**Background**

A regional health authority disinfects clinics, waiting rooms and sports halls after closing time. Staff now do it with carried foggers, in protective suits. The authority will tender for a self-driving fogging robot that treats room after room with nobody present. It expects to take 200 a year. This is a middle-priced product: bids are compared on price, but also on upkeep.

**Goals**

- Carry 16 L of ready-mixed disinfectant (dilute hydrogen peroxide or hypochlorous acid).
- Work 3 hours on a charge, fogging for three quarters of that time.
- Give at least 2.5 L/h of dry fog, with droplets of 10 microns or less, to all sides. The fog leaves at least 0.95 m above the floor, clear of beds and tables.
- Drive at 0.7 m/s with a full tank, climb 7 degree ramps and cross 8 mm door sills.
- Stop short of a stair edge, on damp floors too.
- One person fills it, no higher than 1.1 m, and drains it into a bucket.
- One technician changes the battery without emptying or removing the tank.

**Constraints**

- At most 650 mm across, 1.25 m high and 65 kg dry. It must turn round within its own outline.
- It charges at the authority's existing wall docks: three contacts one above another, 20 mm apart, the middle one 135 mm above the floor, 29.2 V and 10 A.
- Spilt or leaking liquid must not reach the electrics.
- Emergency stop to ISO 13850. After a stop, one person must be able to roll the robot away.
- The maker builds sheet-metal and plastic equipment. Costly moulds for large covers can't be paid back at this volume, and two people assemble each robot with hand tools.

# The design

## What a full robot asks of its wheels

I allow 55 kg dry, so 71 kg or 697 N full. A 7 degree ramp takes 697 × sin 7° = 85 N, and rolling about 14 N more. On wheels of 82.5 mm radius that is 4.1 N m each.

Three hours with the fog on for three quarters of the time need about 250 W on average: 165 W for fogging and some 85 W for computer, brakes, pump and driving.

## Choices that set the layout

| Question | Taken | Rejected, and why |
|---|---|---|
| Fog source | Ultrasonic discs, 200 W | Air nozzles need a heavy, loud compressor. Spinning discs give coarser drops, which wet surfaces. |
| Drive | Two wheels on the diameter, four castors | A 650 mm body with its axle 150 mm behind centre sweeps a radius of 325 + 150 = 475 mm. It can't turn within its outline. |
| Wheel mounting | Sprung arms | With fixed axles, an 8 mm sill under the front castors lifts the drive wheels about 4 mm, and they lose their grip. |
| Tank | In the tower, under the fog chamber | Between the arms the base offers 256 × 418 × 158 mm, or 16.9 L. A tank there would push out the battery and need long pipes. |

The robot becomes three storeys on hexagon posts. The battery lies on the floor plate, the electronics on a shelf, and the wet module on a deck that roofs over both. The price is a high load when the tank is full.

## Six wheels on one floor

Each 6.5 inch hub motor gives 5 N m rated and 12 N m peak without gearing, against the 4.1 N m needed. Its two 6002 bearings straddle the tyre's middle.

The motor sits in a milled arm whose pivot is 111 mm ahead of the axle and only 47 mm above the floor. Thrust or braking therefore changes the wheel's load by 47/111 = 0.42 of its force. The spring pushes with 2.8 N/mm × (112 − 72) = 112 N at 177 mm from the pivot. That puts 179 N on the wheel; with the weight of motor and arm it is about 215 N.

Rubber rings end the travel at 15 mm down and 11.5 mm up. The wheel stands 49 mm outside the arm's middle, so the two pivot bushes, 29 mm apart, each take 215 × 49/29 = 363 N from it at rest, or 4 MPa. If one wheel briefly carries the whole full robot, that rises to 13 MPa.

## Stopping short of the stairs

Each motor has a 6 N m spring-applied brake. Together they give 12/0.0825 = 145 N. On a damp floor (friction 0.3) the tyres pass only 0.3 × 430/(1 + 0.3 × 0.42) = 115 N. That stops 71 kg from 0.8 m/s in about 200 mm, and sensing adds 40 mm.

Three infrared sensors on the shelf look 34 degrees down through the camera's window. The outer two look crosswise, at spots about 370 mm ahead of the front castors and in line with the tyres' outer edges. A fourth guards reversing into the dock.

## From tank to fog

A pump lifts liquid into the chamber. A standpipe keeps the liquid 28 mm over the ten-disc atomizer's top and returns the surplus to the tank by gravity. A normally open valve lowers the liquid below the discs at shutdown.

The fan blows in over a sill 64 mm above the liquid, and a baffle turns the air down onto the surface. The air port is narrowest in the baffle, at about 1,840 mm², close to the 1,960 mm² of the fog tubes' four 25 mm bores. The tubes rise at 33 degrees from a hub that turns by hand.

## Keeping the liquid from the current

A formed tray lies under the tank and reaches out below the middle of each tower wall. Its well hangs through the deck and empties under the robot. With 21 mm of liquid over the outlet's 13 mm bore, about 0.6 × 133 mm² × 0.64 m/s = 3 L/min runs off, more than an open drain cock gives. A duct joins the well to the rear hatch, so the well has no opening toward the electronics.

Every cable passes the deck in a sealed gland, and both boards are to be varnished.

## What the main pieces are made of

| Pieces | Material | Process, and what it asks |
|---|---|---|
| Drum halves, shoulder, lid, drip tray | ABS | Vacuum formed and routed: cheap tools, but draft and round corners |
| Handles, turret | ABS | Injection moulded: small enough to tool, 3 mm walls |
| Tank, fog chamber | HDPE | Rotomoulded shut, 4 mm wall, ports cut afterwards |
| Floor plate, shelf | Steel S235 | Laser cut, tapped |
| Deck | Aluminium 5052 | Laser cut, tapped, anodised |
| Tower shell, back, gussets | Steel DC01 | Laser cut, shell bent; welded, powder coated |
| Forks, battery tray and straps, brackets | Steel S235 | Laser cut, bent, zinc plated |
| Axle clamps | Steel S355 | Laser cut |
| Arms | Aluminium 6061 | Milled from four directions |
| Chamber plate, top plate, baffle | Stainless 316 | Laser cut; they meet the disinfectant |
| Hub, outlet socket; fog tubes | PVC | Turned; sawn |
| Posts; tower rods | Free-cutting steel; aluminium 6061 | Sawn hexagon bar, tapped ends |
| Hatch duct | ABS | Printed and painted |

Motors, castors, batteries, computer, wheel driver, converter, sensors, atomizer, pump, valve and fan are bought. Lidar and fan bring their own motors and bearings.

## Power and cable ways

The pack holds 25.6 V × 35 Ah = 896 Wh and suits the docks' 29.2 V. Motor cables leave through the hollow axles in slack loops. Tower cables run down beside the tank and part at three couplings under the top plate. Pump, fan, valve and both level sensors plug into sockets in the chamber plate.

The stop button cuts drive and fog and closes the brakes. While it is pressed in, holding a second button lifts the brakes, so the robot can be rolled away.

## Building it, and getting back in

1. Floor plate with skirts, castors, forks and drive arms.
2. Battery tray, charging block and posts, then the shelf with its electronics.
3. Deck, drip tray, tank and fog chamber; leak test.
4. Shoulder, tower, top plate, lid and crown.
5. Battery from the front, then the drum's halves.

For a new battery, the drum's front half and a bar on two screws come off, and the pack slides out. The atomizer comes out from above once crown, lid and top plate are off.

## The brief, line by line

- **16 L:** met on paper, with little to spare: about 16.1 L up to the filler pipe's end. Moulding tolerance could use that up, so the first tanks are to be measured.
- **3 hours:** not shown. With a tenth kept back, 806 Wh/250 W = 3.2 h, but the 250 W is an estimate, and a pack that has lost 7% falls short. Measured draw and ageing must set the pack's size. Continuous fog would cut it to about 2.6 h.
- **Fog:** the atomizer is rated at 3 L/h. Output at the tubes, droplet size and spread are to be tested. How long stainless steel, discs and paint stand hypochlorous acid must be settled by soak tests.
- **Fog height:** met, 1.10 m at the tube tips.
- **Speed and ramp:** met, 0.8 m/s on the level; the ramp takes 4.1 of the motors' rated 5 N m. The driver holds it to 0.2 m/s on ramps.
- **8 mm sill:** the front castors need about 148 × 1.08 = 160 N, and each drive wheel about 7.6 N m. The motors peak at 291 N together and 12 N m each, so a dry floor is met on paper. On a damp floor the tyres pass only about 148 N, so the robot must back off for a run-up: to be tested, and larger castors fitted if it fails.
- **Stair edge:** met on paper when driving forward on level floors, 240 mm against 370 mm; how well the sensors read through the smoked pane is to be tested. In reverse there is only the one sensor in the middle, and a rear castor can reach a slanting edge before it does. Two more must watch the floor behind the rear castors, far enough out for the robot to stop; their places are to be worked out. A wheel drooped fully into a dip bears only about 110 N, so braking there is to be tested.
- **Filling and draining:** met; the filler is 0.98 m high, and a hose pulls out of the rear hatch.
- **Battery change:** met; the tank stays, and the 7.8 kg pack, its top at 193 mm, passes under the camera at 200 mm.
- **Size:** met, a 563 mm circle holds it with its hatch screws, and it is 1,110 mm high. It turns on its own centre.
- **Dry mass:** I allowed 55 kg, but the drawn pieces add up to about 58 kg, inside 65 kg; to be weighed. Full, that asks 4.3 N m on the ramp and 177 N at the sill.
- **Docks:** heights met, strips at 115, 135 and 155 mm. They lie 15 mm inside the drum's face, so the reach of the docks' contacts is to be checked. When skirts and safety edges grow outward, as below, the strips must move out with them.
- **Leaks:** only partly provided for; to be tested with an overfilled tank. Drops that run down near the tower's corners miss the tray and land on the deck, and from its rim they can run down inside the drum. A spill can also get there by the shoulder's air slots and the 1.5 mm gap round the turret. The tray must reach out under the corners too, with sealed collars round the tower rods and the nearest cable glands moved outward; the slots need hoods and the gap a seal. A drain hole in the handle cups would lead to the same rim, so they have none: they are wiped dry, and the grips' feet and screws are bedded in sealant.
- **Emergency stop:** latching, with two break contacts; assessment to ISO 13850 is to be done. Rolling away is met on paper on the level, where 14 N moves it, even when the pack has cut out. A ramp takes 99 N, which high on the tower could tip it: a safe place to push is to be worked out. A mains charger's lead would tie the robot down, so a small reserve battery on the shelf feeds the brake release: 0.6 Ah/0.67 A = 0.9 h with the button held.
- **Price:** not costed, nor is upkeep; both must be before a bid, with the lives of discs and battery.
- **Assembly:** hand tools do if welded, pressed and clinched pieces come ready-made; two people's hours are to be worked out.

Two weak spots remain. The springs carry 430 N of the dry robot's 540 N, so a push of only 110 × 147/915 = 18 N at the stop button starts to lift its rear castors. So does an emergency stop, with the centre of gravity about 0.3 m up: 145 × 0.3 = 44 N m against (110 + 0.42 × 145) × 0.147 = 25 N m. The skirt touches at about 12 degrees, but a push of roughly 100 N, still to be tested, tips it over. The castors and skirts must move out towards the 650 mm limit; how far, and whether ballast must help, is to be worked out and push-tested, and it eats into the 370 mm before a stair edge. The arms need more upward travel with it: over a 7 degree crest, castors 147 mm ahead of the axle and 183 mm behind already take 147 × 183/330 × tan 7° = 10 of the 11.5 mm. And the safety edges guard only the lowest 40 mm: a knock higher up shows only in the motion sensor and the motor current. The drum must carry safety edges too, at shin height and round its top; the force of a knock is to be measured.

The model that follows doesn't have these changes yet, nor the two rear sensors, the wider drip tray and the shoulder's hoods and seal named above. I won't release it until all are in.

design.py (build123d, millimetres) builds the pieces and their assembly, and ends with product, the parts list, where each made piece names the folder of its shop programs. Its other words: bodies: what moves as one, the first standing still; joins: how the copies of a body hold; joints: a tree, each at 0 in the pose drawn; flexible: thin and springy; stops: copies that meet at the end of a range; rolls: how it runs on the floor; springs: their two ends; cables: drawn only; order: each copy with the way it comes from, and how far; show: about six seconds of the product at work; comes_out: pulls right out; along: threaded on before the wire is fixed; carries: the load of its use; yearly: how many are made in a year; spec: the ratings, loads, sizes and flows of such a product; drives: what moves each axis; tools: tool points with their payload. Part 1 of 4:

FILE: design.py
"""Fogging disinfection robot: two hub motors under a round base, a 16 L tank and an ultrasonic fogger in the tower.

x is forward, y to the left, z up from the floor.
"""

import functools
import math

from build123d import *


UP = (Align.CENTER, Align.CENTER, Align.MIN)
DOWN = (Align.CENTER, Align.CENTER, Align.MAX)
SIDES = (1, -1)  # left, right
CORNERS = [(1, 1), (1, -1), (-1, 1), (-1, -1)]
CLEAR = {3: 3.4, 4: 4.5, 5: 5.5, 6: 6.6, 8: 9}  # clearance holes, ISO 273 medium
PITCH = {3: 0.5, 4: 0.7, 5: 0.8, 6: 1, 8: 1.25, 16: 1.5, 20: 1.5}  # M16 and M20 are cable glands' threads, EN 60423
GLUE_GAP, LEAD_IN = 0.1, 0.5
EDGE_BREAK = 0.3  # chamfered on the floor plate's cut edges, and brushed on those of skirts and tower


def sin(degrees):
    return math.sin(math.radians(degrees))


def cos(degrees):
    return math.cos(math.radians(degrees))


def tan(degrees):
    return math.tan(math.radians(degrees))


def polar(radius, degrees):
    return radius * cos(degrees), radius * sin(degrees)


def square(x, y, about=(0, 0)):
    """Four points, x and y to each side of a centre."""
    return [(about[0] + i * x, about[1] + j * y) for i, j in CORNERS]


# Drum
DRUM_R, DRUM_TOP, DRUM_DRAFT = 273.5, 420.5, 1.4
DRUM_WALL, SEAM = 4, 0.4  # front and rear half meet in a hairline at each side
SEAM_STRIP_SIZE, SEAM_STRIP_Z = (30, 280), 245
TUCK_Z, TUCK_BLEND, HEM_R, HEM_Z = 72, 30, 248, 40
NOTCH_FOOT, NOTCH_TOP, NOTCH_Z, NOTCH_R = 172, 122, 82, 20  # raised front edge, half widths
WINDOW_W, WINDOW_H, WINDOW_Z, CUT_R = 96, 65, 213, 6
PANE_T, PANE_LAP = 2, 8
SONAR_Z, SONAR_D, SONAR_HOLE, SONAR_FACE, SONAR_L = 323, 18, 18.5, 24, 26  # M18 x 1 barrel
SONAR_ANGLES = (0, 162, -162)  # the rear pair
DRUM_SCREW_ZS = (111, 237)
DRUM_WASHER_D, DRUM_WASHER_T = 20, 1  # under the lower screws
BRACKET_ANGLES = (103, -103, 162, -162)  # the rear pair
FRONT_BRACKET_ANGLES, FRONT_SCREW_R = (82, -82), 239  # bonded into the front half and screwed from below, between hem and wheel
DOCK_W, DOCK_H, DOCK_Z, DOCK_EYE_Z = 112, 60, 135, 190  # opening for the dock's contact head, and the infrared receiver over it
INLET_ANGLE, INLET_Z, INLET_D, INLET_HOLE, INLET_L = 122, 300, 16, 16.5, 20  # socket for a mains charger, M16 x 1
HATCH_OPENING, HATCH_SIZE, HATCH_Z, HATCH_SCREW_Y = (94, 54), (128, 80), 357, 58
DUCT_X, DUCT_WALL, DUCT_RIM, DUCT_FLARE_X, DUCT_FLARE_L = -233, 3, 8, -246, 8  # from the leak well to the hatch
DUCT_SEAL_T, DUCT_SEAL_SQUEEZED = 5, 3.5
DUCT_ROOM = 1.2  # the well's window is so much wider and higher than the duct, which lies on its sill; sealant fills the gap

# Shoulder and middle housing
RIM_R, RIM_Z, RIM_BLEND = 277.5, 421, 6
SHOULDER_WALL = 3
FLARE_R, FLARE_Z, FLARE_FADE, ROW_STEP = 290, 430, 35, 14  # the flare shrinks to 1/e in each FLARE_FADE of height
COLLAR_W, COLLAR_R, COLLAR_Z, COLLAR_DRAFT, COLLAR_EDGE, COLLAR_GAP = 294, 32, 675, 4, 6, 1.2
WIPER_W, WIPER_T, WIPER_GRIP = 7, 2, 0.8  # seals the collar on the tower
VENT_L, VENT_W, VENT_X, VENT_Z, VENT_PITCH, VENT_ROWS = 78, 2, 49, 524, 9, 7
LEVEL_W, LEVEL_H, LOW_LEVEL_Z, HIGH_LEVEL_Z = 18, 48, 634, 733
HANDLE_L, HANDLE_W, HANDLE_Y = 134, 46, 223
HANDLE_Z, HANDLE_FLOOR, HANDLE_SCREW_X, HANDLE_HOLE = 455, 4, 55, 7  # the wide holes let the shoulder be centred
GRIP_Y, GRIP_W, GRIP_H, GRIP_BAR, GRIP_FOOT = 234, 16, 40, 12, 10
MOULD_WALL, MOULD_DRAFT, RIB_T, RIB_DRAFT, BOSS_R, BOSS_CORE_D = 3, 1, 1.6, 0.6, 3.8, 5.2  # of handles and turret
MOULD_BLEND, SHUT_OFF, HOOD_RIB_T = 1.5, 3, 1.2  # inside corners, lean of a stepped parting, and the hood's inner wall at its foot
TURRET_X, TURRET_D, TURRET_TOP, TURRET_EDGE, TAIL_X, TAIL_W, TURRET_GAP = 230, 72, 535, 4, 164, 50, 1.5
BAND_Z, BAND_H, LIDAR_HEAD_D = 465, 21, 58
LIDAR_Z, LIDAR_SCREW_R, FOOT_SCREW_R, FOOT_SCREW_TURN, HOOD_SCREW, HOOD_FOOT_T = 440, 15, 25, 60, (170, 33), 4
THIRDS = (0, 120, 240)

# Tower, lid and crown
TOWER_W, TOWER_CHAMFER, TOWER_TOP, TOWER_BEND = 268, 26, 960, 4
TOWER_T, TOWER_Z, TOWER_SEAM_Y, TOWER_PLAY = 1.5, 664, 85, 0.5
GUSSET_T, GUSSET_FROM, GUSSET_HOLE = 3, 100, 7.5
SCREEN_W, SCREEN_H, SCREEN_Z = 124, 76, 870
MODULE_W, MODULE_H, SCREEN_DEEP, SCREEN_PLAY = 105.5, 67.2, 14, 0.5  # standard 4.3 inch display module behind the glass
BUTTON_Y, BUTTON_Z, BUTTON_D, BUTTON_HOLE = 24, 811, 12, 12.2
STOP_Y, SWITCH_Y, STOP_Z, STOP_HOLE, SWITCH_HOLE = 15, -45, 915, 22.3, 20  # on the tower's back
RELEASE_Z = 860  # the brakes' release button, under the stop button
LID_GAP, LID_GASKET_W, LID_GASKET_T, DISH_GASKET_T, DISH_SQUEEZED = 3, 5, 5, 1.5, 1.2
TOWER_H = TOWER_TOP - TOWER_Z - LID_GAP
LID_H, LID_EDGE, LID_CORNER, LID_DRAFT, LID_WALL = 15, 8, 10, 3, 3
DISH_R, DISH_DEEP, DISH_SLOPE, DISH_BLEND = 58, 10, 35, 8
HUB_D, HUB_TOP, HUB_Z, HUB_CONE, HUB_EDGE = 100, 1028, 976, 8, 3
NECK_D, NECK_L, NECK_PLAY, HUB_BORE, HUB_ROOF = 70, 17, 0.3, 56, 6
ORING_BORE, ORING_CORD, ORING_ROOT, ORING_GROOVE, ORING_Z = 65, 3, 65, 4.15, -8  # squeezed 12 %, and fitted with silicone grease
TUBE_D, TUBE_WALL, TUBE_L, TUBE_RISE, TUBE_APEX, TUBE_SEAT, TUBES, CROWN_TURN = 28, 1.5, 188, 33, 972, 44, 4, -12
SOCKET_RIM, SOCKET_FLANGE, SOCKET_SPIGOT, SOCKET_BORE = 80, 112, 66, 60
LID_SCREW_R, DISH_DRAIN_D, DISH_DRAIN_TURN = 48, 3, 60  # the dish drains into the fog chamber
LID_SCREWS = [polar(LID_SCREW_R, angle) for angle in THIRDS]
DISH_DRAIN = {DISH_DRAIN_D: [polar(LID_SCREW_R, DISH_DRAIN_TURN)]}
DISH_HOLES = {CLEAR[4]: LID_SCREWS, **DISH_DRAIN}

# Frame
CASTOR_H, CASTOR_D, CASTOR_W, CASTOR_TRAIL, CASTOR_PLATE, CASTOR_HOLES, CASTOR_T = 70, 50, 20, 18, 60, 24, 2
CASTORS = square(165, 95)
FLOOR_R, FLOOR_T, SHELF_R, SHELF_FRONT, SHELF_T, DECK_R, DECK_T = 255, 6, 245, 240, 3, 267, 6
POST_AF, POST_L, POST_THREAD, POSTS = 17, 158, 20, square(155, 155)
FLOOR_TOP = CASTOR_H + FLOOR_T
SHELF_Z = FLOOR_TOP + POST_L
SHELF_TOP = SHELF_Z + SHELF_T
DECK_Z = SHELF_TOP + POST_L
DECK_TOP = DECK_Z + DECK_T
SKIRT_R, SKIRT_T, SKIRT_H, SKIRT_ARC = 241, 2, 50, 140  # the skirts close the tyres' tracks, and stop a tilt at 12 degrees
SKIRT_Z = CASTOR_H - SKIRT_H
BUMPER_T, BUMPER_H, BUMPER_UP, BUMPER_ARC, BUMPER_LEAD_TURN, BUMPER_LEAD_R, BUMPER_HOLE = 10, 18, 10, 139, 61, 220, 8  # a safety edge on each skirt, proud of the drum's hem
BRACKET_T, BRACKET_W, BRACKET_SCREW_R, BRACKET_TOE, BRACKET_PLAY = 4, 24, 247, 8, 0.3

# Cliff sensors. Three stand on the shelf and look down through the camera's window, the outer two crosswise: their spots
# lie 370 ahead of the front castors, in line with the tyres' outer edges, so an edge is seen that early from any angle. The fourth guards docking.
CLIFF_D, CLIFF_L, CLIFF_FACE = 12, 30, 16  # M12 x 1 barrel
CLIFF_X, CLIFF_Y, CLIFF_DIP, CLIFF_SPLAY, REAR_CLIFF = 228, 38, 34, 42, (-222, 0)
CLIFF_BRACKET_W, CLIFF_FOOT, CLIFF_LEG, CLIFF_UP, CLIFF_SCREW_XS = 22, 28, 30, 19, (-15, -23)
CLIFF_BRACKETS = [Pos(CLIFF_X, k * CLIFF_Y, SHELF_TOP) * Rot(0, 0, -k * CLIFF_SPLAY) for k in (1, 0, -1)]

# Drive
WHEEL_D, WHEEL_W, WHEEL_Y, WHEEL_RIM_R = 165, 45, 200, 68
AXLE_Z = WHEEL_D / 2
AXLE_D, AXLE_FLATS, AXLE_END = 15, 13, 70
BEARING_D, BEARING_W, BEARING_ZS = 32, 9, (-20, 8.5)  # 6002
STATOR_R, STATOR_W, MAGNET_R, MAGNET_T, MAGNET_W, BACK_IRON_T = 59.4, 24, 60, 3, 26, 3.5
BRAKE_BORE, BRAKE_POT_D, BRAKE_D, BRAKE_ZS, LINING_BORE, BRAKE_GAP = 43, 74, 116, (2, 13, 15.5), 84, 0.3

# Suspension. Arm and spring are measured from the axle, along and square to the arm, which leans down to a
# pivot under the floor plate: so low a pivot lets thrust and braking alter a wheel's load by only 0.42 of their force.
ARM_LEAN, ARM_REACH, PIVOT_UP = 27, 115, 18.5
ARM_W, ARM_Y, PIVOT_BOSS_R, ARM_TAIL, ARM_PAD, ARM_RAMP, ARM_BLEND = 38, 151, 12, 84, 26, 14, 8
PIVOT_X = ARM_REACH * cos(ARM_LEAN) + PIVOT_UP * sin(ARM_LEAN)
PIVOT_Z = AXLE_Z - ARM_REACH * sin(ARM_LEAN) + PIVOT_UP * cos(ARM_LEAN)
CLAMP_T, CLAMP_GAP, CLAMP_SCREWS, CLAMP_THREAD = 6, 0.2, square(14, 10), 14
PIN_D, PIN_PLAY, BUSH_D, BUSH_L, BUSH_FLANGE, BUSH_T = 10, 0.03, 12, 10, 18, 1
FORK_T, FORK_BACK, FORK_FRONT, FORK_EYE, FORK_GAP = 4, 4, 34, 13, ARM_W + 2 * BUSH_T + 0.6
FORK_HOLES, DOWEL_D, DOWEL_L = square(11, 9, (15, 0)), 4, 10  # screws on one diagonal, dowels on the other
DOWEL_SLOT = (5.5, 4.05)  # the fork's rear dowel locates it; the front one only aims it, in a slot along that diagonal
CIRCLIP_T, GROOVE_D, GROOVE_W, PIN_END = 1, 9.6, 1.1, 2  # DIN 471
GROOVE_Z = FORK_GAP / 2 + FORK_T + 0.3
SPRING_X, SPRING_D, SPRING_WIRE, SPRING_COILS, SPRING_L, SPRING_FREE, SPRING_SEAT = -62, 30, 2.8, 11, 72, 112, 2
SPRING_Z = PIVOT_UP + PIVOT_BOSS_R - SPRING_SEAT
GUIDE_D, GUIDE_WALL, GUIDE_HOLE, STOP_RING_D, STOP_RING_T, CAP_D, CAP_T = 12, 1.5, 17, 22, 5, 34, 5
DROOP_GAP, BUMP_GAP = 25, 20  # to the stop rings: the wheel drops 15 and rises 11.5
GUIDE_Z, GUIDE_TOP = PIVOT_UP - DROOP_GAP - STOP_RING_T, SPRING_Z + BUMP_GAP + STOP_RING_T
GUIDE_L, CAP_L = GUIDE_TOP - GUIDE_Z, SPRING_Z + SPRING_L - GUIDE_TOP
ARM_DROOP, ARM_BUMP = (round(math.degrees(math.atan(gap / (ARM_REACH - SPRING_X + STOP_RING_D / 2))), 2) for gap in (DROOP_GAP, BUMP_GAP))
ANCHOR_X, ANCHOR_L, ANCHOR_W, ANCHOR_SCREW_X, ANCHOR_THREAD, BOLT_THREAD = -65, 40, 30, 14, 12, 16
WHEEL_SLOT, ARM_SLOT, CABLE_SLOT = (-92, 92, 168, 227), (-38, 103, 128, 174), (-16, 16, 94, 140)  # in the floor plate: x from, to, y from, to

# Battery and charging. With the drum's front half and the bar off, the pack slides out forward, under the camera.
BATTERY_L, BATTERY_W, BATTERY_H, BATTERY_SOCKET, DATA_SOCKET = 280, 170, 115, (55, 75), (-55, 75)
SHEET_T, TRAY_LIP, BATTERY_PLAY, STRAP_W, STRAP_FOOT, PAD_T, PAD_SQUEEZED = 2, 46, 1, 40, 24, 8, 5.5
STRAP_X, STRAP_SCREW_Y, TRAY_RELIEF = 65, 103, (20, 12, 8)
BAR_T, BAR_H, BAR_Z, BAR_SCREW_Y = 3, 36, 26, 100  # its height is from the tray's underside
BATTERY_Z = FLOOR_TOP + SHEET_T
BLOCK_X, BLOCK_T, BLOCK_W, BLOCK_H, BLOCK_SCREW_Y, BLOCK_THREAD = -243, 15, 124, 90, 40, 14
STRIP_L, STRIP_W, STRIP_T, STRIP_PITCH, STRIP_STUD_Y, STRIP_SUNK, STRIP_PLAY = 100, 15, 2, 20, 35, 1, 0.4
STRIP_ZS = [DOCK_Z + k * STRIP_PITCH for k in (-1, 0, 1)]
STUD_L, STUD_HOLE, STUD_HEAD, STUD_HEAD_T, STUD_WAIST, STUD_WAIST_L = 30, 4, 5.9, 0.4, 3.2, 1.3  # M4 flush-head clinch stud: a plain hole, 7.2 or more from the edge
WASHER_T, NUT_T, TERMINAL_T, TERMINAL_L, SPRING_WASHER_T = 0.8, 3.2, 0.8, 18.3, 0.9

# Electronics on the shelf: centre, size and screws
FLANGE_T = 3
COMPUTER_AT, COMPUTER_SIZE, COMPUTER_SCREWS = (140, 0), (116, 140, 46), (40, 77)
COMPUTER_PORTS = {"screen": -55, "link": -33, "speaker": -11, "lidar": 11, "camera": 33, "power": 55}
COMPUTER_PORT_Z, AERIAL_AT, AERIAL_L = 18, (45, 55), 80
PLUG_ROOM = 56  # behind the computer's sockets, for a straight USB plug of 38 and its cable's bend
DRIVER_AT, DRIVER_SIZE, DRIVER_SCREWS = (-32, 0), (97, 136, 31), (30, 75)
DRIVER_PORTS = {"left": (0, 52), "right": (0, -52), "power": (-33, 22), "can": (-33, -22), "brake": (20, 22)}
CONVERTER_AT, CONVERTER_SIZE, CONVERTER_SCREWS = (-125, 78), (74, 74, 32), (22, 44)
RESERVE_AT, RESERVE_SIZE, RESERVE_SCREWS = (-112, -20), (56, 62, 34), (20, 38)  # lifts the brakes when the main pack has cut out
CONVERTER_PORTS = {"in": (20, 22), "out": (20, -18)}
PLUG_H, CHARGE_PLUG_H, CHARGE_PLUG_PITCH = 10, 16, 7.62
SPEAKER_AT, SPEAKER_W, SPEAKER_CUT, SPEAKER_SCREWS = (-170, -85), 52, 48, 21
CAMERA_X, CAMERA_SIZE, CAMERA_SCREW_Y, CAMERA_FOOT = 224, (25, 90, 25), 22.5, 28
CAMERA_SCREWS = [(CAMERA_X - 18, side * 20) for side in SIDES]
BOARD_T, BOARD_EDGE, STANDOFF_L = 1.6, 5, 10
BOARD_Z = SHELF_TOP + STANDOFF_L
POWER_AT, POWER_SIZE, FUSE_Y = (0, 174), (160, 100), -15
POWER_PLUGS = {"drive": (-58, -34), "reserve": (-34, -34), "fog": (-10, -34), "battery": (24, -34), "charge": (58, -34),
               "logic": (-52, 41), "lift": (-27, 41), "stop": (16, 41), "computer": (33, 41), "brakes": (49, 41), "inlet": (65, 41)}
CONTROL_AT, CONTROL_SIZE = (0, -174), (160, 100)
CONTROL_PLUGS = {"pump": (-62, -42), "valve": (-51, -42), "fan": (-40, -42), "probe": (-27, -42), "level": (-14, -42),
                 "cliff 1": (13, -42), "cliff 2": (26, -42), "cliff 3": (39, -42), "edge 1": (51, -42), "battery": (63, -42),
                 "logic": (-52, 42), "can": (-28, 42), "sonar 2": (-14, 42), "sonar 3": (14, 42), "sonar 1": (30, 42), "link": (50, 42),
                 "cliff 4": (-73, -14), "edge 2": (-73, -2), "dock": (-73, 11)}
SHELF_GROMMET, FLOOR_GROMMET = (20, 15), (16, 10)  # hole, bore
GROMMET_LIP, GROMMET_BARB, GROMMET_T = 2.5, 0.8, 2
SHELF_WAYS = {"left": (0, 104), "right": (0, -104), "battery": (180, 120), "charge": (-195, 90), "camera": (208, 98), "front": (135, -112), "rear": (-120, -120)}
EDGE_LEADS = (-BUMPER_LEAD_TURN, BUMPER_LEAD_TURN - 180)  # both on the right
FLOOR_WAYS = [polar(BUMPER_LEAD_R, angle) for angle in EDGE_LEADS]

# The deck is the electronics' roof, and every cable passes it in a sealed gland
DECK_WAYS = {"stop": (-150, 100), "atomizer": (-105, 150), "screen": (165, -75), "lidar": (TURRET_X, 0)}
DECK_GLAND, BAY_GLAND, BAY_WAY = (16, 19, 23), (20, 25, 27), (-150, -104)  # thread, across flats, height
LEAD_D, THIN_LEAD_D = 5, 3
FIVE_WAYS = [polar(4.2, 72 * k) for k in range(5)]
COUPLING_D, COUPLING_L, COUPLING_Z, REAR_COUPLING_Z, HARNESS_Y, HOLDER_H, HOLDER_W = 12, 56, 938, 878, 60, 10, 8

# Fog module
ROD_AF, LOW_ROD_L, HIGH_ROD_L, ROD_THREAD, RODS = 12, 364, 182, 16, square(113, 113)
CHAMBER_PLATE_Z = DECK_TOP + LOW_ROD_L
CHAMBER_Z = CHAMBER_PLATE_Z + SHEET_T
GUSSET_Z = CHAMBER_Z + HIGH_ROD_L
TOP_PLATE_Z = GUSSET_Z + GUSSET_T
TOP_PLATE_TOP = TOP_PLATE_Z + SHEET_T
FRONT_GAP, SIDE_GAP, REAR_GAP, BAY_GAP = (112, 70), (85, 112), (-114, 30, 92), (-56, 98)  # air and cable ways in the two plates
BAY_SOCKETS = [(-125.5, -36 - 15 * k) for k in range(5)]  # in the chamber plate, for pump, level switch, probe, valve and fan
BAY_SOCKET_D, BAY_SOCKET_HOLE, BAY_SOCKET_UP, BAY_SOCKET_DOWN, BAY_PLUG_D, BAY_PLUG_IN, BAY_PLUG_L = 8, 8.2, 11, 12, 10, 5, 28  # M8 round connectors, IEC 61076-2-104
CLINCH_HOLE = 5.4  # for M4 clinch nuts
ROTO_WALL = 4
TANK_L, TANK_W, TANK_R, TANK_EDGE = 240, 224, 50, 10
DRIP_T, DRIP_H, DRIP_PLAY, DRIP_DRAFT, DRIP_BLEND, DRIP_CORNER = 3, 18, 1, 4, 3, 12
GUTTER_REACH, GUTTER_W, GUTTER_R = 140, 148, 32  # the tray reaches out under the tower's four walls
WELL_BACK, WELL_FRONT, WELL_LEDGE, WELL_DEEP = -244, -72, 14, 95  # its well hangs through the deck, behind the hatch
WELL_W = GUTTER_W - 2 * WELL_LEDGE
TANK_Z = DECK_TOP + DRIP_T
WELL_Z = TANK_Z - WELL_DEEP
TANK_TOP = CHAMBER_PLATE_Z - PAD_SQUEEZED
TANK_H = TANK_TOP - TANK_Z
TANK_PAD_SIZE, TANK_PADS = (50, 40), [(75, 0), (25, 75), (25, -75)]
CHAMBER_L, CHAMBER_W, CHAMBER_H, CHAMBER_X, CHAMBER_R, CHAMBER_EDGE, CHAMBER_LIP = 156, 216, 178, 28, 16, 6, 16
CHAMBER_BACK = CHAMBER_X - CHAMBER_L / 2
GASKET_T, GASKET_W = 10, 10
ATOMIZER_X, ATOMIZER_SIZE, ATOMIZER_SCREW_Y, DISC_PITCH, SEAT_T, SEAT_SQUEEZED = 46, (80, 176, 34), 49.5, (38, 33), 2, 1.7
ATOMIZER_Z = CHAMBER_Z + ROTO_WALL + SEAT_SQUEEZED
LIQUID_Z = ATOMIZER_Z + ATOMIZER_SIZE[2] + 28  # depth over the discs
FAN_Y, FAN_Z, FAN_W, FAN_T, FAN_BORE, FAN_HUB, FAN_SCREWS = -48, CHAMBER_Z + 128, 80, 25, 76, 35, 35.75  # 80 mm fan, holes 71.5 apart
FAN_SILL, FAN_DUCT_L = 4, 20  # the air enters over a sill above the fan's axis, 64 over the liquid
BAFFLE_W, BAFFLE_TOP, BAFFLE_FOOT, BAFFLE_ROOF, BAFFLE_APRON, BAFFLE_ANGLE = 86, 45, 43, 26, 55, 65
HOSE_D, HOSE_BORE, HOSE_BEND, BARB_RIDGE, BARB_L, CLIP_W = 12, 8, 25, 0.3, 14, 6
STANDPIPE_AT, STANDPIPE_D, FILLER_AT, FILLER_D, PIPE_WALL, PIPE_IN = (-22, 60), 20, (-84, 62), 40, 2, 16
STANDPIPE_COLLAR, PIPE_CHAMFER = 27, 1
FILLER_NECK_D, FILLER_NECK_L, FILLER_SOCKET, FILLER_FLANGE, FILLER_THREAD = 45, 32, 15, 54, 36
PUMP_AT, PUMP_OUTLET, PUMP_HEAD_H, PUMP_H, PUMP_SCREW_X, PUMP_SOCKET = (-92, -4), 26, 28, 76, 24, 12
DIP_L, STRAINER_L, FEED_Z = 353, 16, CHAMBER_Z + 92
VALVE_AT, VALVE_Z, VALVE_BODY, PROBE_AT, PROBE_L = (-66, -62), CHAMBER_Z + 18, 26, (-98, -42), 355
LEVEL_SWITCH_Y, LEVEL_SWITCH_Z, PORT_HOLE = -28, CHAMBER_Z + 53, 12.5
LEAD_X, LEAD_Y, LEAD_Z = ATOMIZER_X, 128, CHAMBER_Z + 132
HOSE_SEAL, STANDPIPE_SEAL, FILLER_SEAL, LEAD_SEAL = (16, HOSE_D), (26, STANDPIPE_D), (46, FILLER_D), (16, LEAD_D)  # hole, bore; the lead's seal is slit, and its hole passes the plug
SUMP_AT, BOSS_D, BOSS_L, BOSS_SPIGOT = (-92, 0), 20, 6, 16  # the drain in the tank's floor
WAY_D, TAIL_D, TAIL_WAIST, TAIL_GROOVE = 6, 9.6, 8.8, 6  # clear bore of the liquid fittings; the drain's hose tail
DRAIN_AT, DRAIN_END_Z = (-170, 0), 45  # the tray's outlet, and the end of its hose over the floor
OUTLET_D, OUTLET_HOLE, OUTLET_BORE, WASTE_D, WASTE_BORE = 20, 20.5, 13, 22, 16  # passes 3 L/min, more than the open drain cock, before the well fills to the hatch
COIL_XS, COIL_Y, COIL_TOP = (-135, -222), 42, 388  # the drain hose, stowed in the well
COCK_L, COCK_DIP, HOLDER_ALONG, COCK_ALONG = 30, 25, 46, 66  # its cock points down into the well; both are measured from the hose's last corner


# ---------------------------------------------------------------- shared shapes


def folded(points, thickness, radius):
    """The section of a bent sheet whose middle follows the points."""
    with BuildSketch() as section:
        with BuildLine():
            FilletPolyline(*points, radius=radius + thickness / 2)
        trace(line_width=thickness)
    return section.sketch


def sector(outer, thickness, degrees):
    """A ring's sector about +x."""
    with BuildSketch() as section:
        with BuildLine():
            CenterArc((0, 0), outer - thickness / 2, -degrees / 2, degrees)
        trace(line_width=thickness)
    return section.sketch


def tower_plan(inset=0, radius=TOWER_BEND + TOWER_T):
    with BuildSketch() as plan:
        Rectangle(TOWER_W - 2 * inset, TOWER_W - 2 * inset)
        chamfer(plan.vertices(), TOWER_CHAMFER - inset * (2 - math.sqrt(2)))
        fillet(plan.vertices(), radius)
    return plan.sketch


def turret_plan(grow=0):
    with BuildSketch() as plan:
        with Locations((TURRET_X, 0)):
            Circle(TURRET_D / 2 + grow)
        with Locations((TAIL_X - grow, 0)):
            RectangleRounded(TURRET_X - TAIL_X + grow, TAIL_W + 2 * grow, CUT_R + grow, align=(Align.MIN, Align.CENTER))
        fillet([v for v in plan.vertices() if TAIL_X + 2 * CUT_R < v.X < TURRET_X], CUT_R - grow)
    return plan.sketch


def notch_outline():
    """The notch in the drum's front edge, seen from the front."""
    below = 20
    foot = NOTCH_FOOT + below * (NOTCH_FOOT - NOTCH_TOP) / (NOTCH_Z - HEM_Z)
    with BuildSketch() as notch:
        Polygon((-foot, HEM_Z - below), (foot, HEM_Z - below), (NOTCH_TOP, NOTCH_Z), (-NOTCH_TOP, NOTCH_Z), align=None)
        fillet(notch.vertices().group_by(Axis.Y)[-1], NOTCH_R)
    return notch.sketch


def drum_radius(z):
    return DRUM_R - (DRUM_TOP - z) * tan(DRUM_DRAFT)


def on_drum(angle, z, depth=0):
    """A place on the drum's outside, or depth below it: z points out and x down."""
    return Rot(0, 0, angle) * Pos(drum_radius(z), 0, z) * Rot(0, 90 + DRUM_DRAFT, 0) * Pos(0, 0, -depth)


def drum_body(inset=0, bottom=HEM_Z, top=DRUM_TOP):
    tuck = math.degrees(math.atan((drum_radius(TUCK_Z) - HEM_R) / (TUCK_Z - HEM_Z)))
    hem = HEM_R + (bottom - HEM_Z) * tan(tuck) - inset / cos(tuck)
    lean = (tuck + DRUM_DRAFT) / 2
    shift = inset / cos((tuck - DRUM_DRAFT) / 2)
    knee = (drum_radius(TUCK_Z) - shift * cos(lean), TUCK_Z + shift * sin(lean))
    with BuildPart() as body:
        with BuildSketch(Plane.XZ) as profile:
            Polygon((0, bottom), (hem, bottom), knee, (drum_radius(top) - inset / cos(DRUM_DRAFT), top), (0, top), align=None)
            fillet(profile.vertices().sort_by_distance((*knee, 0))[0], TUCK_BLEND - inset)
        revolve(axis=Axis.Z)
    return body.part


def flare_reach(z, at_collar, inset=0):
    """How far the shoulder reaches from the axis at height z, and how much longer its surface is there than its rise."""
    def flare(height):
        return (FLARE_R - at_collar - (COLLAR_Z - FLARE_Z) * tan(COLLAR_DRAFT)) * math.exp((FLARE_Z - height) / FLARE_FADE)

    lean = math.atan(tan(COLLAR_DRAFT) + flare(z + inset) / FLARE_FADE)
    outside = z + inset * math.sin(lean)  # the wall is measured square to the surface
    return at_collar + (COLLAR_Z - outside) * tan(COLLAR_DRAFT) + flare(outside) - inset * math.cos(lean), 1 / math.cos(lean)


@functools.cache
def shoulder_body(inset=0, bottom=RIM_Z):
    """Rounded squares that open into a circle, lofted, and cut off at the rim and the ledge."""
    root2 = math.sqrt(2)
    z = foot = FLARE_Z + 1 - inset
    with BuildPart() as body:
        while z < COLLAR_Z + 2 * ROW_STEP:
            side, slant = flare_reach(z, COLLAR_W / 2, inset)
            corner, _ = flare_reach(z, (COLLAR_W / 2 - COLLAR_R) * root2 + COLLAR_R, inset)
            with BuildSketch(Plane.XY.offset(z)):
                RectangleRounded(2 * side, 2 * side, (side * root2 - corner) / (root2 - 1))
            z += ROW_STEP / slant
        loft()
        with Locations((0, 0, bottom)):
            Box(3 * RIM_R, 3 * RIM_R, foot - bottom, align=UP)
            rim, height = RIM_R - inset + (RIM_Z - bottom) * tan(COLLAR_DRAFT), COLLAR_Z - inset - bottom
            Cone(rim, rim - height * tan(COLLAR_DRAFT), height, align=UP, mode=Mode.INTERSECT)
        fillet([e for e in body.edges() if foot < e.bounding_box().min.Z and e.bounding_box().max.Z < foot + 10], RIM_BLEND - inset)
        fillet(body.edges().group_by(Axis.Z)[-1], COLLAR_EDGE - inset)
    return body.part


def lid_body(inset=0, below=0):
    top, floor = LID_H - inset, LID_H - DISH_DEEP - inset
    flat = DISH_R + inset * tan(DISH_SLOPE / 2)
    flare = below * tan(LID_DRAFT)
    with BuildPart() as body:
        with BuildSketch(Plane.XY.offset(-below)):
            add(tower_plan(inset - flare, LID_CORNER - inset + flare))
        extrude(amount=top + below, taper=LID_DRAFT)
        fillet(body.edges().group_by(Axis.Z)[-1], LID_EDGE - inset)
        with Locations((0, 0, floor)):
            Cone(flat, flat + DISH_DEEP / tan(DISH_SLOPE), DISH_DEEP, align=UP, mode=Mode.SUBTRACT)
        rings = [e for e in body.edges().filter_by(GeomType.CIRCLE) if e.radius > DISH_R - 1]
        fillet(min(rings, key=lambda e: e.radius), DISH_BLEND + inset)
        fillet(max(rings, key=lambda e: e.radius), DISH_BLEND - inset)
    return body.part


def side_slots(*slots):
    """Openings to the left and the right, each given as (x from, to, y from, to)."""
    with BuildSketch() as openings:
        for x0, x1, y0, y1 in slots:
            with Locations(*[((x0 + x1) / 2, side * (y0 + y1) / 2) for side in SIDES]):
                Rectangle(x1 - x0, y1 - y0)
    return openings.sketch


def well_plan(grow=0):
    with BuildSketch() as plan:
        with Locations(((WELL_BACK + WELL_FRONT) / 2, 0)):
            RectangleRounded(WELL_FRONT - WELL_BACK + 2 * grow, WELL_W + 2 * grow, GUTTER_R - WELL_LEDGE + grow)
    return plan.sketch


def drip_plan(grow=0):
    """Four corners that locate the tank, and gutters between them; the rear one runs on round the well."""
    room, back = DRIP_PLAY + grow, WELL_BACK - WELL_LEDGE
    with BuildSketch() as plan:
        RectangleRounded(TANK_L + 2 * room, TANK_W + 2 * room, TANK_R + room)
        RectangleRounded(GUTTER_W + 2 * grow, 2 * (GUTTER_REACH + grow), DRIP_CORNER + grow)
        with Locations(((back + GUTTER_REACH) / 2, 0)):
            Rectangle(GUTTER_REACH - back + 2 * grow, GUTTER_W + 2 * grow)
        fillet(plan.vertices().group_by(Axis.X)[0], GUTTER_R + grow)
        fillet(plan.vertices().group_by(Axis.X)[-1], DRIP_CORNER + grow)
        fillet([v for v in plan.vertices() if abs(math.hypot(abs(v.X) - TANK_L / 2 + TANK_R, abs(v.Y) - TANK_W / 2 + TANK_R) - TANK_R - room) < 0.01], 2 * DRIP_BLEND + 2 - grow)
    return plan.sketch


def drip_body(grow=0, rim=DRIP_H):
    """The drip tray's inside, grown outward."""
    floor, sideways = Plane.XY.offset(DRIP_T - grow), grow * (1 - tan(DRIP_DRAFT))
    with BuildPart() as body:
        with BuildSketch(floor):
            add(drip_plan(sideways))
        extrude(amount=rim - DRIP_T + grow, taper=-DRIP_DRAFT)
        fillet(body.edges().group_by(Axis.Z)[0], DRIP_BLEND + grow)
        with BuildSketch(floor):
            add(well_plan(sideways))
        extrude(amount=-WELL_DEEP, taper=DRIP_DRAFT)
        fillet(body.edges().group_by(Axis.Z)[0], DRIP_BLEND + grow)
        under = body.faces().filter_by(Axis.Z).sort_by(Axis.Z)[1]
        fillet(under.inner_wires()[0].edges(), DRIP_BLEND + DRIP_T - grow)
    return body.part


def vessel_body(length, width, height, corner, edge, inset=0):
    with BuildPart() as body:
        with BuildSketch(Plane.XY.offset(inset)):
            RectangleRounded(length - 2 * inset, width - 2 * inset, corner - inset)
        extrude(amount=height - 2 * inset)
        fillet(body.faces().filter_by(Axis.Z).edges(), edge - inset)
    return body.part


def tank_body(inset=0):
    return vessel_body(TANK_L, TANK_W, TANK_H, TANK_R, TANK_EDGE, inset)


def chamber_body(inset=0):
    return Pos(CHAMBER_X, 0, 0) * vessel_body(CHAMBER_L, CHAMBER_W, CHAMBER_H, CHAMBER_R, CHAMBER_EDGE, inset)


def drill_through(holes, plane=Plane.XY):
    """Cuts holes, given as {diameter: points}, through the part that is being built."""
    for d, points in holes.items():
        if points:
            with Locations(*[plane.location * Pos(*point) for point in points]):
                Hole(d / 2)


def sleeve(outer, bore, length):
    with BuildPart() as tube:
        Cylinder(outer / 2, length, align=UP)
        Hole(bore / 2)
    return tube.part


def turned(*profile):
    """A solid of revolution about z through (radius, z) corners."""
    with BuildPart() as body:
        with BuildSketch(Plane.XZ):
            Polygon(*profile, align=None)
        revolve(axis=Axis.Z)
    return body.part


def board_screws(size, about=(0, 0)):
    return [(about[0] + i * (size[0] / 2 - BOARD_EDGE), about[1] + j * (size[1] / 2 - BOARD_EDGE)) for i in (-1, 0, 1) for j in SIDES]


# ---------------------------------------------------------------- covers

SONAR_PLACES = [on_drum(angle, SONAR_Z) for angle in SONAR_ANGLES]
DRUM_SCREW_PLACES = [on_drum(angle, z) for angle in BRACKET_ANGLES for z in DRUM_SCREW_ZS]
HATCH_SCREW_PLACES = [on_drum(180 + side * math.degrees(HATCH_SCREW_Y / drum_radius(HATCH_Z)), HATCH_Z) for side in SIDES]
DOCK_EYE, INLET = on_drum(180, DOCK_EYE_Z), on_drum(INLET_ANGLE, INLET_Z)
INSERT_D = 4  # M3 heat-set insert
DRUM_HOLES = {SONAR_HOLE: [*SONAR_PLACES, DOCK_EYE], INLET_HOLE: [INLET], CLEAR[4]: DRUM_SCREW_PLACES, INSERT_D: HATCH_SCREW_PLACES}
PANE_SIZE = (WINDOW_W + 2 * PANE_LAP, WINDOW_H + 2 * PANE_LAP)
PANE_R = drum_radius(WINDOW_Z - PANE_SIZE[1] / 2) - DRUM_WALL
SEAM_STRIP_R = drum_radius(SEAM_STRIP_Z - SEAM_STRIP_SIZE[1] / 2) - DRUM_WALL
HATCH_R = drum_radius(HATCH_Z + HATCH_SIZE[1] / 2) + PANE_T
HATCH_HOLES = [side * HATCH_SCREW_Y * (1 + PANE_T / 2 / HATCH_R) for side in SIDES]
HANDLE_SCREWS = square(HANDLE_SCREW_X, GRIP_Y)
FOOT_SCREWS = [(TURRET_X + x, y) for x, y in (polar(FOOT_SCREW_R, FOOT_SCREW_TURN + angle) for angle in THIRDS)]
HOOD_SCREWS = [(HOOD_SCREW[0], side * HOOD_SCREW[1]) for side in SIDES]
LIDAR_SCREWS = [polar(LIDAR_SCREW_R, angle) for angle in THIRDS]
PILOT_D, PILOT_L = 2.9, 12  # for 3.5 thread-forming screws


def drum_holes(way):
    """The round holes of the front half (way 1) or the rear half (way -1)."""
    return [(d, place) for d, places in DRUM_HOLES.items() for place in places if way * place.position.X > 0]


def drum_half(way):
    with BuildPart() as half:
        add(drum_body())
        add(drum_body(DRUM_WALL), mode=Mode.SUBTRACT)
        split(bisect_by=Plane((way * SEAM / 2, 0, 0), z_dir=(way, 0, 0)))
        for d, place in drum_holes(way):
            with Locations(place):
                Cylinder(d / 2, 4 * DRUM_WALL, mode=Mode.SUBTRACT)
    return half.part


def make_drum_front():
    with BuildPart() as front:
        add(drum_half(1))
        with BuildSketch(Plane.YZ):
            add(notch_outline())
            with Locations((0, WINDOW_Z)):
                RectangleRounded(WINDOW_W, WINDOW_H, CUT_R)
        extrude(amount=2 * DRUM_R, mode=Mode.SUBTRACT)
    return front.part


def make_drum_rear():
    with BuildPart() as rear:
        add(drum_half(-1))
        with BuildSketch(Plane.YZ):  # dock opening and service opening
            with Locations((0, DOCK_Z)):
                RectangleRounded(DOCK_W, DOCK_H, CUT_R)
            with Locations((0, HATCH_Z)):
                RectangleRounded(*HATCH_OPENING, CUT_R)
        extrude(amount=-2 * DRUM_R, mode=Mode.SUBTRACT)
    return rear.part


def curved_panel(radius, width, height, holes=()):
    """A sheet bent about x, its outer face touching z = 0; the width is taken along its middle."""
    middle = radius - PANE_T / 2
    with BuildPart() as panel:
        with BuildSketch(Plane((0, 0, -radius), (0, 0, 1), (1, 0, 0))):
            add(sector(radius, PANE_T, math.degrees(width / middle)))
        extrude(amount=height / 2, both=True)
        fillet([e for e in panel.edges() if e.length < 2 * PANE_T], CUT_R)
        for along in holes:
            with Locations(Pos(0, 0, -radius) * Rot(math.degrees(along / middle), 0, 0) * Pos(0, 0, radius)):
                Cylinder(CLEAR[3] / 2, 4 * PANE_T, mode=Mode.SUBTRACT)
    return panel.part


def make_camera_pane():
    return curved_panel(PANE_R, *PANE_SIZE)


def make_seam_strip():
    """Bonded behind the front half's edge; the rear half laps over it."""
    return curved_panel(SEAM_STRIP_R, *SEAM_STRIP_SIZE)


def make_hatch():
    return curved_panel(HATCH_R, *HATCH_SIZE, HATCH_HOLES)


def make_shoulder():
    with BuildPart() as shoulder:
        add(shoulder_body())
        add(shoulder_body(SHOULDER_WALL, RIM_Z - 10), mode=Mode.SUBTRACT)
        with BuildSketch():
            add(tower_plan(-COLLAR_GAP, CUT_R))
            add(turret_plan(TURRET_GAP))
            with Locations((0, HANDLE_Y), (0, -HANDLE_Y)):
                RectangleRounded(HANDLE_L, HANDLE_W, CUT_R)
        extrude(amount=2 * COLLAR_Z, mode=Mode.SUBTRACT)
        with BuildSketch(Plane.XZ):  # air inlets
            with Locations((0, VENT_Z + VENT_PITCH * (VENT_ROWS - 1) / 2)):
                with GridLocations(2 * VENT_X, VENT_PITCH, 2, VENT_ROWS):
                    SlotOverall(VENT_L, VENT_W)
        extrude(amount=RIM_R, both=True, mode=Mode.SUBTRACT)
        with BuildSketch(Plane.YZ):
            with Locations((0, LOW_LEVEL_Z)):
                SlotOverall(LEVEL_H, LEVEL_W, rotation=90)
        extrude(amount=RIM_R, mode=Mode.SUBTRACT)
    return shoulder.part


def make_level_pane():
    with BuildPart() as pane:
        with BuildSketch():
            RectangleRounded(LEVEL_H + 1.5 * PANE_LAP, LEVEL_W + 2 * PANE_LAP, CUT_R)
        extrude(amount=-PANE_T)
    return pane.part


def handle_body(inset=0):
    """The handle's cup, drawn up past the shoulder; it has the size of the opening at HANDLE_Z."""
    floor = DECK_TOP + HANDLE_FLOOR * bool(inset)
    grow = MOULD_WALL - inset - (HANDLE_Z - floor) * tan(MOULD_DRAFT)
    with BuildPart() as body:
        with BuildSketch(Plane.XY.offset(floor)):
            with Locations((0, HANDLE_Y)):
                RectangleRounded(HANDLE_L + 2 * grow, HANDLE_W + 2 * grow, CUT_R + grow)
        extrude(amount=VENT_Z - floor, taper=-MOULD_DRAFT)
        fillet(body.edges().group_by(Axis.Z)[0], 2 + MOULD_WALL - inset)
    return body.part


def under_shoulder():
    """The room in which a handle's cup ends."""
    return shoulder_body(SHOULDER_WALL + GLUE_GAP, DECK_Z)


def make_handle():
    """A cup that is bonded under the shoulder and clamped to the deck by its grip, which is bedded in sealant.

    It has no drain hole, for that would lead to the deck's rim.
    """
    with BuildPart() as handle:
        add(handle_body())
        add(handle_body(MOULD_WALL), mode=Mode.SUBTRACT)
        add(under_shoulder(), mode=Mode.INTERSECT)
        drill_through({HANDLE_HOLE: [(side * HANDLE_SCREW_X, GRIP_Y) for side in SIDES]}, Plane.XY.offset(DECK_TOP))
    return handle.part


FOOT_H = LIDAR_Z - DECK_TOP


def turret_foot_body(inset=0):
    with BuildPart() as body:
        with BuildSketch():
            Circle(TURRET_D / 2 - inset)
        extrude(amount=FOOT_H - inset, taper=MOULD_DRAFT)
        if inset:
            fillet(body.edges().group_by(Axis.Z)[-1], MOULD_BLEND)
        else:
            with BuildSketch(Plane.XY.offset(FOOT_H)):  # cores of the screw bosses
                with PolarLocations(FOOT_SCREW_R, 3, FOOT_SCREW_TURN):
                    Circle(BOSS_CORE_D / 2)
            extrude(amount=PILOT_L - FOOT_H, taper=MOULD_DRAFT, mode=Mode.SUBTRACT)
    return body.part


def make_turret_foot():
    with BuildPart() as hollow:
        add(turret_foot_body(MOULD_WALL))
        with BuildSketch():  # screw bosses, tied to the wall by ribs
            with PolarLocations(FOOT_SCREW_R, 3, FOOT_SCREW_TURN):
                Circle(BOSS_R)
                Rectangle(TURRET_D / 2 - FOOT_SCREW_R, RIB_T, align=(Align.MIN, Align.CENTER))
        extrude(amount=FOOT_H, taper=-MOULD_DRAFT, mode=Mode.SUBTRACT)
    with BuildPart() as foot:
        add(turret_foot_body())
        add(hollow.part, mode=Mode.SUBTRACT)
        with BuildSketch():
            with PolarLocations(FOOT_SCREW_R, 3, FOOT_SCREW_TURN):
                Circle(PILOT_D / 2)
        extrude(amount=PILOT_L + 1, taper=RIB_DRAFT, mode=Mode.SUBTRACT)
        drill_through({CLEAR[3]: LIDAR_SCREWS, 12: [(0, 0)]})
    return foot.part


CAP_Z = BAND_Z + BAND_H
HOOD_LEAN = (CAP_Z - DECK_TOP) * tan(MOULD_DRAFT)


def turret_hood_body(inset=0):
    with BuildPart() as body:
        with BuildSketch(Plane.XY.offset(DECK_TOP)):
            add(turret_plan(HOOD_LEAN - inset))
        extrude(amount=TURRET_TOP - DECK_TOP - inset, taper=MOULD_DRAFT)
        chamfer(body.edges().group_by(Axis.Z)[-1], TURRET_EDGE / 2 if inset else TURRET_EDGE)
        if not inset:
            with BuildSketch(Plane.XY.offset(DECK_TOP)):  # feet
                with Locations((HOOD_SCREW[0], 0)):
                    RectangleRounded(14, 2 * HOOD_SCREW[1] + 14, 4)
            extrude(amount=HOOD_FOOT_T, taper=MOULD_DRAFT)
    return body.part


def lidar_room():
    """What is cut from the hood under its cap; the mould's halves shut on its leaning back."""
    back = TURRET_X - TURRET_D / 2 + CUT_R / 2
    with BuildPart() as room:
        with BuildSketch(Plane.XZ):
            Polygon((back - (CAP_Z - DECK_TOP) * tan(SHUT_OFF), DECK_TOP), (2 * TURRET_X, DECK_TOP), (2 * TURRET_X, CAP_Z), (back, CAP_Z), align=None)
        extrude(amount=2 * TURRET_D, both=True)
    return room.part


def make_turret_hood():
    """The cap over the lidar, on a hollow tail that joins the housing and stands on the deck."""
    with BuildPart() as hollow:
        add(turret_hood_body(MOULD_WALL))
        with BuildSketch(Plane.XY.offset(DECK_TOP)):  # wall between tail and lidar
            with Locations((TURRET_X - TURRET_D / 2 - MOULD_WALL, 0)):
                Rectangle(HOOD_RIB_T, 2 * TURRET_D)
        extrude(amount=TURRET_TOP - DECK_TOP, taper=-RIB_DRAFT, mode=Mode.SUBTRACT)
        fillet([e for e in hollow.edges(Select.NEW) if e.center().Z > DECK_TOP + 1], MOULD_BLEND)
    with BuildPart() as hood:
        add(turret_hood_body())
        add([hollow.part, lidar_room()], mode=Mode.SUBTRACT)
        drill_through({CLEAR[4]: HOOD_SCREWS}, Plane.XY.offset(DECK_TOP))
    return hood.part


def make_tower_shell():
    """Front, sides and all four chamfers in one sheet."""
    side = (TOWER_W - TOWER_T) / 2
    flat = side - TOWER_CHAMFER + TOWER_T / 2 * (2 - math.sqrt(2))
    left = [(-side, TOWER_SEAM_Y), (-side, flat), (-flat, side), (flat, side), (side, flat)]
    with BuildPart() as shell:
        with BuildSketch(Plane.XY.offset(TOWER_Z)):
            add(folded([*left, *[(x, -y) for x, y in reversed(left)]], TOWER_T, TOWER_BEND))
        extrude(amount=TOWER_H, dir=(0, 0, 1))
        with BuildSketch(Plane.YZ):
            with Locations((0, SCREEN_Z)):
                RectangleRounded(MODULE_W + 2 * SCREEN_PLAY, MODULE_H + 2 * SCREEN_PLAY, 1)
            with Locations((0, HIGH_LEVEL_Z)):
                SlotOverall(LEVEL_H, LEVEL_W, rotation=90)
            with Locations((BUTTON_Y, BUTTON_Z), (-BUTTON_Y, BUTTON_Z)):
                Circle(BUTTON_HOLE / 2)
        extrude(amount=TOWER_W, mode=Mode.SUBTRACT)
    return shell.part


def make_tower_back():  # butt welded into the shell
    with BuildPart() as back:
        with Locations(((TOWER_T - TOWER_W) / 2, 0, TOWER_Z)):
            Box(TOWER_T, 2 * TOWER_SEAM_Y, TOWER_H, align=UP)
        drill_through({STOP_HOLE: [(STOP_Y, STOP_Z)], SWITCH_HOLE: [(SWITCH_Y, STOP_Z)], BUTTON_HOLE: [(STOP_Y, RELEASE_Z)]}, Plane.YZ)
    return back.part


def make_tower_gusset():
    """Welded into each corner of the tower, which hangs by them on the rods; the top plate lies on them and lifts out."""
    with BuildPart() as gusset:
        with BuildSketch():
            add(tower_plan(TOWER_T, TOWER_BEND))
            with Locations((GUSSET_FROM, GUSSET_FROM)):
                RectangleRounded(TOWER_W, TOWER_W, 2, align=(Align.MIN, Align.MIN), mode=Mode.INTERSECT)
            with Locations(RODS[0]):
                Circle(GUSSET_HOLE / 2, mode=Mode.SUBTRACT)
        extrude(amount=GUSSET_T)
    return gusset.part


LID_HOLES = {SOCKET_RIM + 1: [(0, 0)], FILLER_NECK_D + GLUE_GAP: [FILLER_AT], **DISH_HOLES}


def make_lid():
    with BuildPart() as lid:
        add(lid_body())
        add(lid_body(LID_WALL, 10), mode=Mode.SUBTRACT)
        drill_through(LID_HOLES)
    return lid.part


# ---------------------------------------------------------------- crown

LID_TOP = TOWER_TOP + LID_H
DISH_Z = LID_TOP - DISH_DEEP
SOCKET_FLANGE_T = DISH_Z - LID_WALL - DISH_SQUEEZED - TOP_PLATE_TOP
SOCKET_H = HUB_Z - TOP_PLATE_TOP
TUBE_PLACES = [Pos(0, 0, TUBE_APEX - HUB_Z) * Rot(0, 0, 360 * k / TUBES) * Rot(0, 90 - TUBE_RISE, 0) * Pos(0, 0, TUBE_SEAT) for k in range(TUBES)]

def make_outlet_socket():
    seat, floor = (NECK_D + NECK_PLAY) / 2, SOCKET_H - NECK_L - 1
    with BuildPart() as socket:
        add(turned((SOCKET_BORE / 2, -SHEET_T), (SOCKET_SPIGOT / 2, -SHEET_T), (SOCKET_SPIGOT / 2, 0), (SOCKET_FLANGE / 2, 0),
                   (SOCKET_FLANGE / 2, SOCKET_FLANGE_T), (SOCKET_RIM / 2, SOCKET_FLANGE_T), (SOCKET_RIM / 2, SOCKET_H),
                   (seat + 1, SOCKET_H), (seat, SOCKET_H - 2), (seat, floor), (SOCKET_BORE / 2, floor)))
        drill_through(DISH_HOLES)
    return socket.part


def make_dish_gasket():
    with BuildPart() as gasket:
        add(sleeve(SOCKET_FLANGE - 2, SOCKET_RIM + 1, DISH_GASKET_T))
        drill_through(DISH_HOLES)
    return gasket.part


def make_hub():
    top = HUB_TOP - HUB_Z
    with BuildPart() as hub:
        add(turned((0, -NECK_L), (NECK_D / 2 - 1, -NECK_L), (NECK_D / 2, 1 - NECK_L), (NECK_D / 2, 0), (SOCKET_RIM / 2, 0),
                   (HUB_D / 2, HUB_CONE), (HUB_D / 2, top), (0, top)))
        fillet(hub.edges().group_by(Axis.Z)[-1], HUB_EDGE)
        with Locations((0, 0, top - HUB_ROOF)):
            Cylinder(HUB_BORE / 2, top + NECK_L, align=DOWN, mode=Mode.SUBTRACT)
        with Locations((0, 0, ORING_Z - ORING_GROOVE / 2)):  # O-ring groove
            add(sleeve(HUB_D, ORING_ROOT, ORING_GROOVE), mode=Mode.SUBTRACT)
        with Locations(*TUBE_PLACES):
            Cylinder((TUBE_D + GLUE_GAP) / 2, HUB_D / 2, align=UP, mode=Mode.SUBTRACT)
            Cylinder(TUBE_D / 2 - TUBE_WALL, TUBE_SEAT / 2, align=DOWN, mode=Mode.SUBTRACT)
    return hub.part


def make_fog_tube():
    return sleeve(TUBE_D, TUBE_D - 2 * TUBE_WALL, TUBE_L)


# ---------------------------------------------------------------- frame

CASTOR_SCREWS = [point for castor in CASTORS for point in square(CASTOR_HOLES, CASTOR_HOLES, castor)]
FORK_SCREWS, FORK_DOWELS = ([(PIVOT_X + x, side * ARM_Y - y) for side in SIDES for x, y in holes] for holes in (FORK_HOLES[::3], FORK_HOLES[1:3]))
STRAP_SCREWS = square(STRAP_X, STRAP_SCREW_Y)
BRACKET_SCREWS = [*[polar(BRACKET_SCREW_R, angle) for angle in BRACKET_ANGLES], *[polar(FRONT_SCREW_R, angle) for angle in FRONT_BRACKET_ANGLES]]
BLOCK_SCREWS = [(BLOCK_X, side * BLOCK_SCREW_Y) for side in SIDES]
ANCHOR_SCREWS = square(ANCHOR_SCREW_X, ARM_Y, (ANCHOR_X, 0))
UNIT_SCREWS = [*square(*COMPUTER_SCREWS, COMPUTER_AT), *square(*DRIVER_SCREWS, DRIVER_AT), *square(*CONVERTER_SCREWS, CONVERTER_AT),
               *square(*RESERVE_SCREWS, RESERVE_AT)]
BOARD_SCREWS = [*board_screws(POWER_SIZE, POWER_AT), *board_screws(CONTROL_SIZE, CONTROL_AT)]
SPEAKER_HOLES = square(SPEAKER_SCREWS, SPEAKER_SCREWS, SPEAKER_AT)
FLOOR_TAPS = {6: CASTOR_SCREWS + FORK_SCREWS, 5: STRAP_SCREWS}
FLOOR_DRILLED = {CLEAR[5]: BLOCK_SCREWS + ANCHOR_SCREWS, CLEAR[4]: BRACKET_SCREWS}
CLIFF_SCREWS = [tuple((bracket * Pos(x, 0, 0)).position)[:2] for bracket in CLIFF_BRACKETS for x in CLIFF_SCREW_XS]
SHELF_TAPS = {3: UNIT_SCREWS + CAMERA_SCREWS + CLIFF_SCREWS + BOARD_SCREWS + SPEAKER_HOLES}
DECK_TAPS = {4: HOOD_SCREWS, 5: HANDLE_SCREWS, DECK_GLAND[0]: [*DECK_WAYS.values()], BAY_GLAND[0]: [BAY_WAY]}
DECK_DRILLED = {4: FOOT_SCREWS}


def make_floor_plate():
    with BuildPart() as plate:
        with BuildSketch() as outline:
            Circle(FLOOR_R)
            add(side_slots(WHEEL_SLOT, ARM_SLOT, CABLE_SLOT), mode=Mode.SUBTRACT)
            fillet([v for v in outline.vertices() if abs(v.Y) > 1], 5)
        extrude(amount=FLOOR_T)
        drill_through({CLEAR[8]: POSTS, WASTE_D + 2: [DRAIN_AT], PORT_HOLE: [REAR_CLIFF], FLOOR_GROMMET[0]: FLOOR_WAYS, **FLOOR_DRILLED})
        drill_through({**FLOOR_TAPS, DOWEL_D: FORK_DOWELS})  # the dowels' holes are H7
    return plate.part


def make_skirt():
    with BuildPart() as skirt:
        with BuildSketch():
            add(sector(SKIRT_R, SKIRT_T, SKIRT_ARC))
        extrude(amount=SKIRT_H, dir=(0, 0, 1))
        with Locations(*[Rot(0, 0, side * BUMPER_LEAD_TURN) * Pos(SKIRT_R, 0, BUMPER_UP) * Rot(0, 90, 0) for side in SIDES]):  # for the safety edge's lead, at either end
            Cylinder(BUMPER_HOLE / 2, 4 * SKIRT_T, mode=Mode.SUBTRACT)
    return skirt.part


def make_shelf():
    with BuildPart() as shelf:
        Cylinder(SHELF_R, SHELF_T, align=UP)
        split(bisect_by=Plane.YZ.offset(SHELF_FRONT), keep=Keep.BOTTOM)  # the cliff sensors slide past this flat into their brackets
        drill_through({CLEAR[8]: POSTS, SHELF_GROMMET[0]: [*SHELF_WAYS.values()], WASTE_D + 2: [DRAIN_AT], SPEAKER_CUT: [SPEAKER_AT]})
        drill_through(SHELF_TAPS)
    return shelf.part


def make_deck():
    with BuildPart() as deck:
        with BuildSketch():
            Circle(DECK_R)
            add(well_plan(DRIP_T + DRIP_BLEND), mode=Mode.SUBTRACT)
        extrude(amount=DECK_T)
        drill_through({CLEAR[8]: POSTS, CLEAR[6]: RODS, **DECK_DRILLED})
        drill_through(DECK_TAPS)
    return deck.part


def hex_spacer(across, length, thread, deep):
    """Hexagon bar, tapped from both ends."""
    with BuildPart() as spacer:
        with BuildSketch():
            RegularPolygon(across / 2, 6, major_radius=False)
        extrude(amount=length)
        with Locations(Rot(180, 0, 0), Pos(0, 0, length)):
            Hole(thread / 2, deep)
            Hole((thread - PITCH[thread]) / 2, deep + 3 * PITCH[thread])
    return spacer.part


def make_post():
    return hex_spacer(POST_AF, POST_L, 8, POST_THREAD)


BRACKET_PLACE = Pos(BRACKET_SCREW_R, 0, FLOOR_TOP)
BRACKET_TAPS = [BRACKET_PLACE.inverse() * on_drum(0, z, DRUM_WALL + BRACKET_PLAY) for z in DRUM_SCREW_ZS]


def bracket_angle(screw_r):
    """An upright that leans with the drum, on a foot that is tapped at screw_r."""
    def middle(z):
        return drum_radius(FLOOR_TOP + z) - DRUM_WALL - BRACKET_PLAY - BRACKET_T / 2 - screw_r, z

    with BuildPart() as bracket:
        with BuildSketch(Plane.XZ):
            add(folded([(-BRACKET_TOE, BRACKET_T / 2), middle(BRACKET_T / 2), middle(DRUM_SCREW_ZS[-1] + BRACKET_W / 2 - FLOOR_TOP)], BRACKET_T, BRACKET_T))
        extrude(amount=BRACKET_W / 2, both=True)
        Hole(4 / 2)
    return bracket.part


def make_drum_bracket():
    with BuildPart() as bracket:
        add(bracket_angle(BRACKET_SCREW_R))
        with Locations(*BRACKET_TAPS):
            Cylinder(4 / 2, 4 * BRACKET_T, mode=Mode.SUBTRACT)
    return bracket.part


def make_front_bracket():
    return bracket_angle(FRONT_SCREW_R)


CLIFF_KNEE = Pos(0, 0, SHEET_T / 2) * Rot(0, CLIFF_DIP, 0)  # z runs up the bracket's leg
CLIFF_SEAT = CLIFF_KNEE * Pos(SHEET_T / 2, 0, CLIFF_UP) * Rot(0, 90, 0)  # z is the line of sight
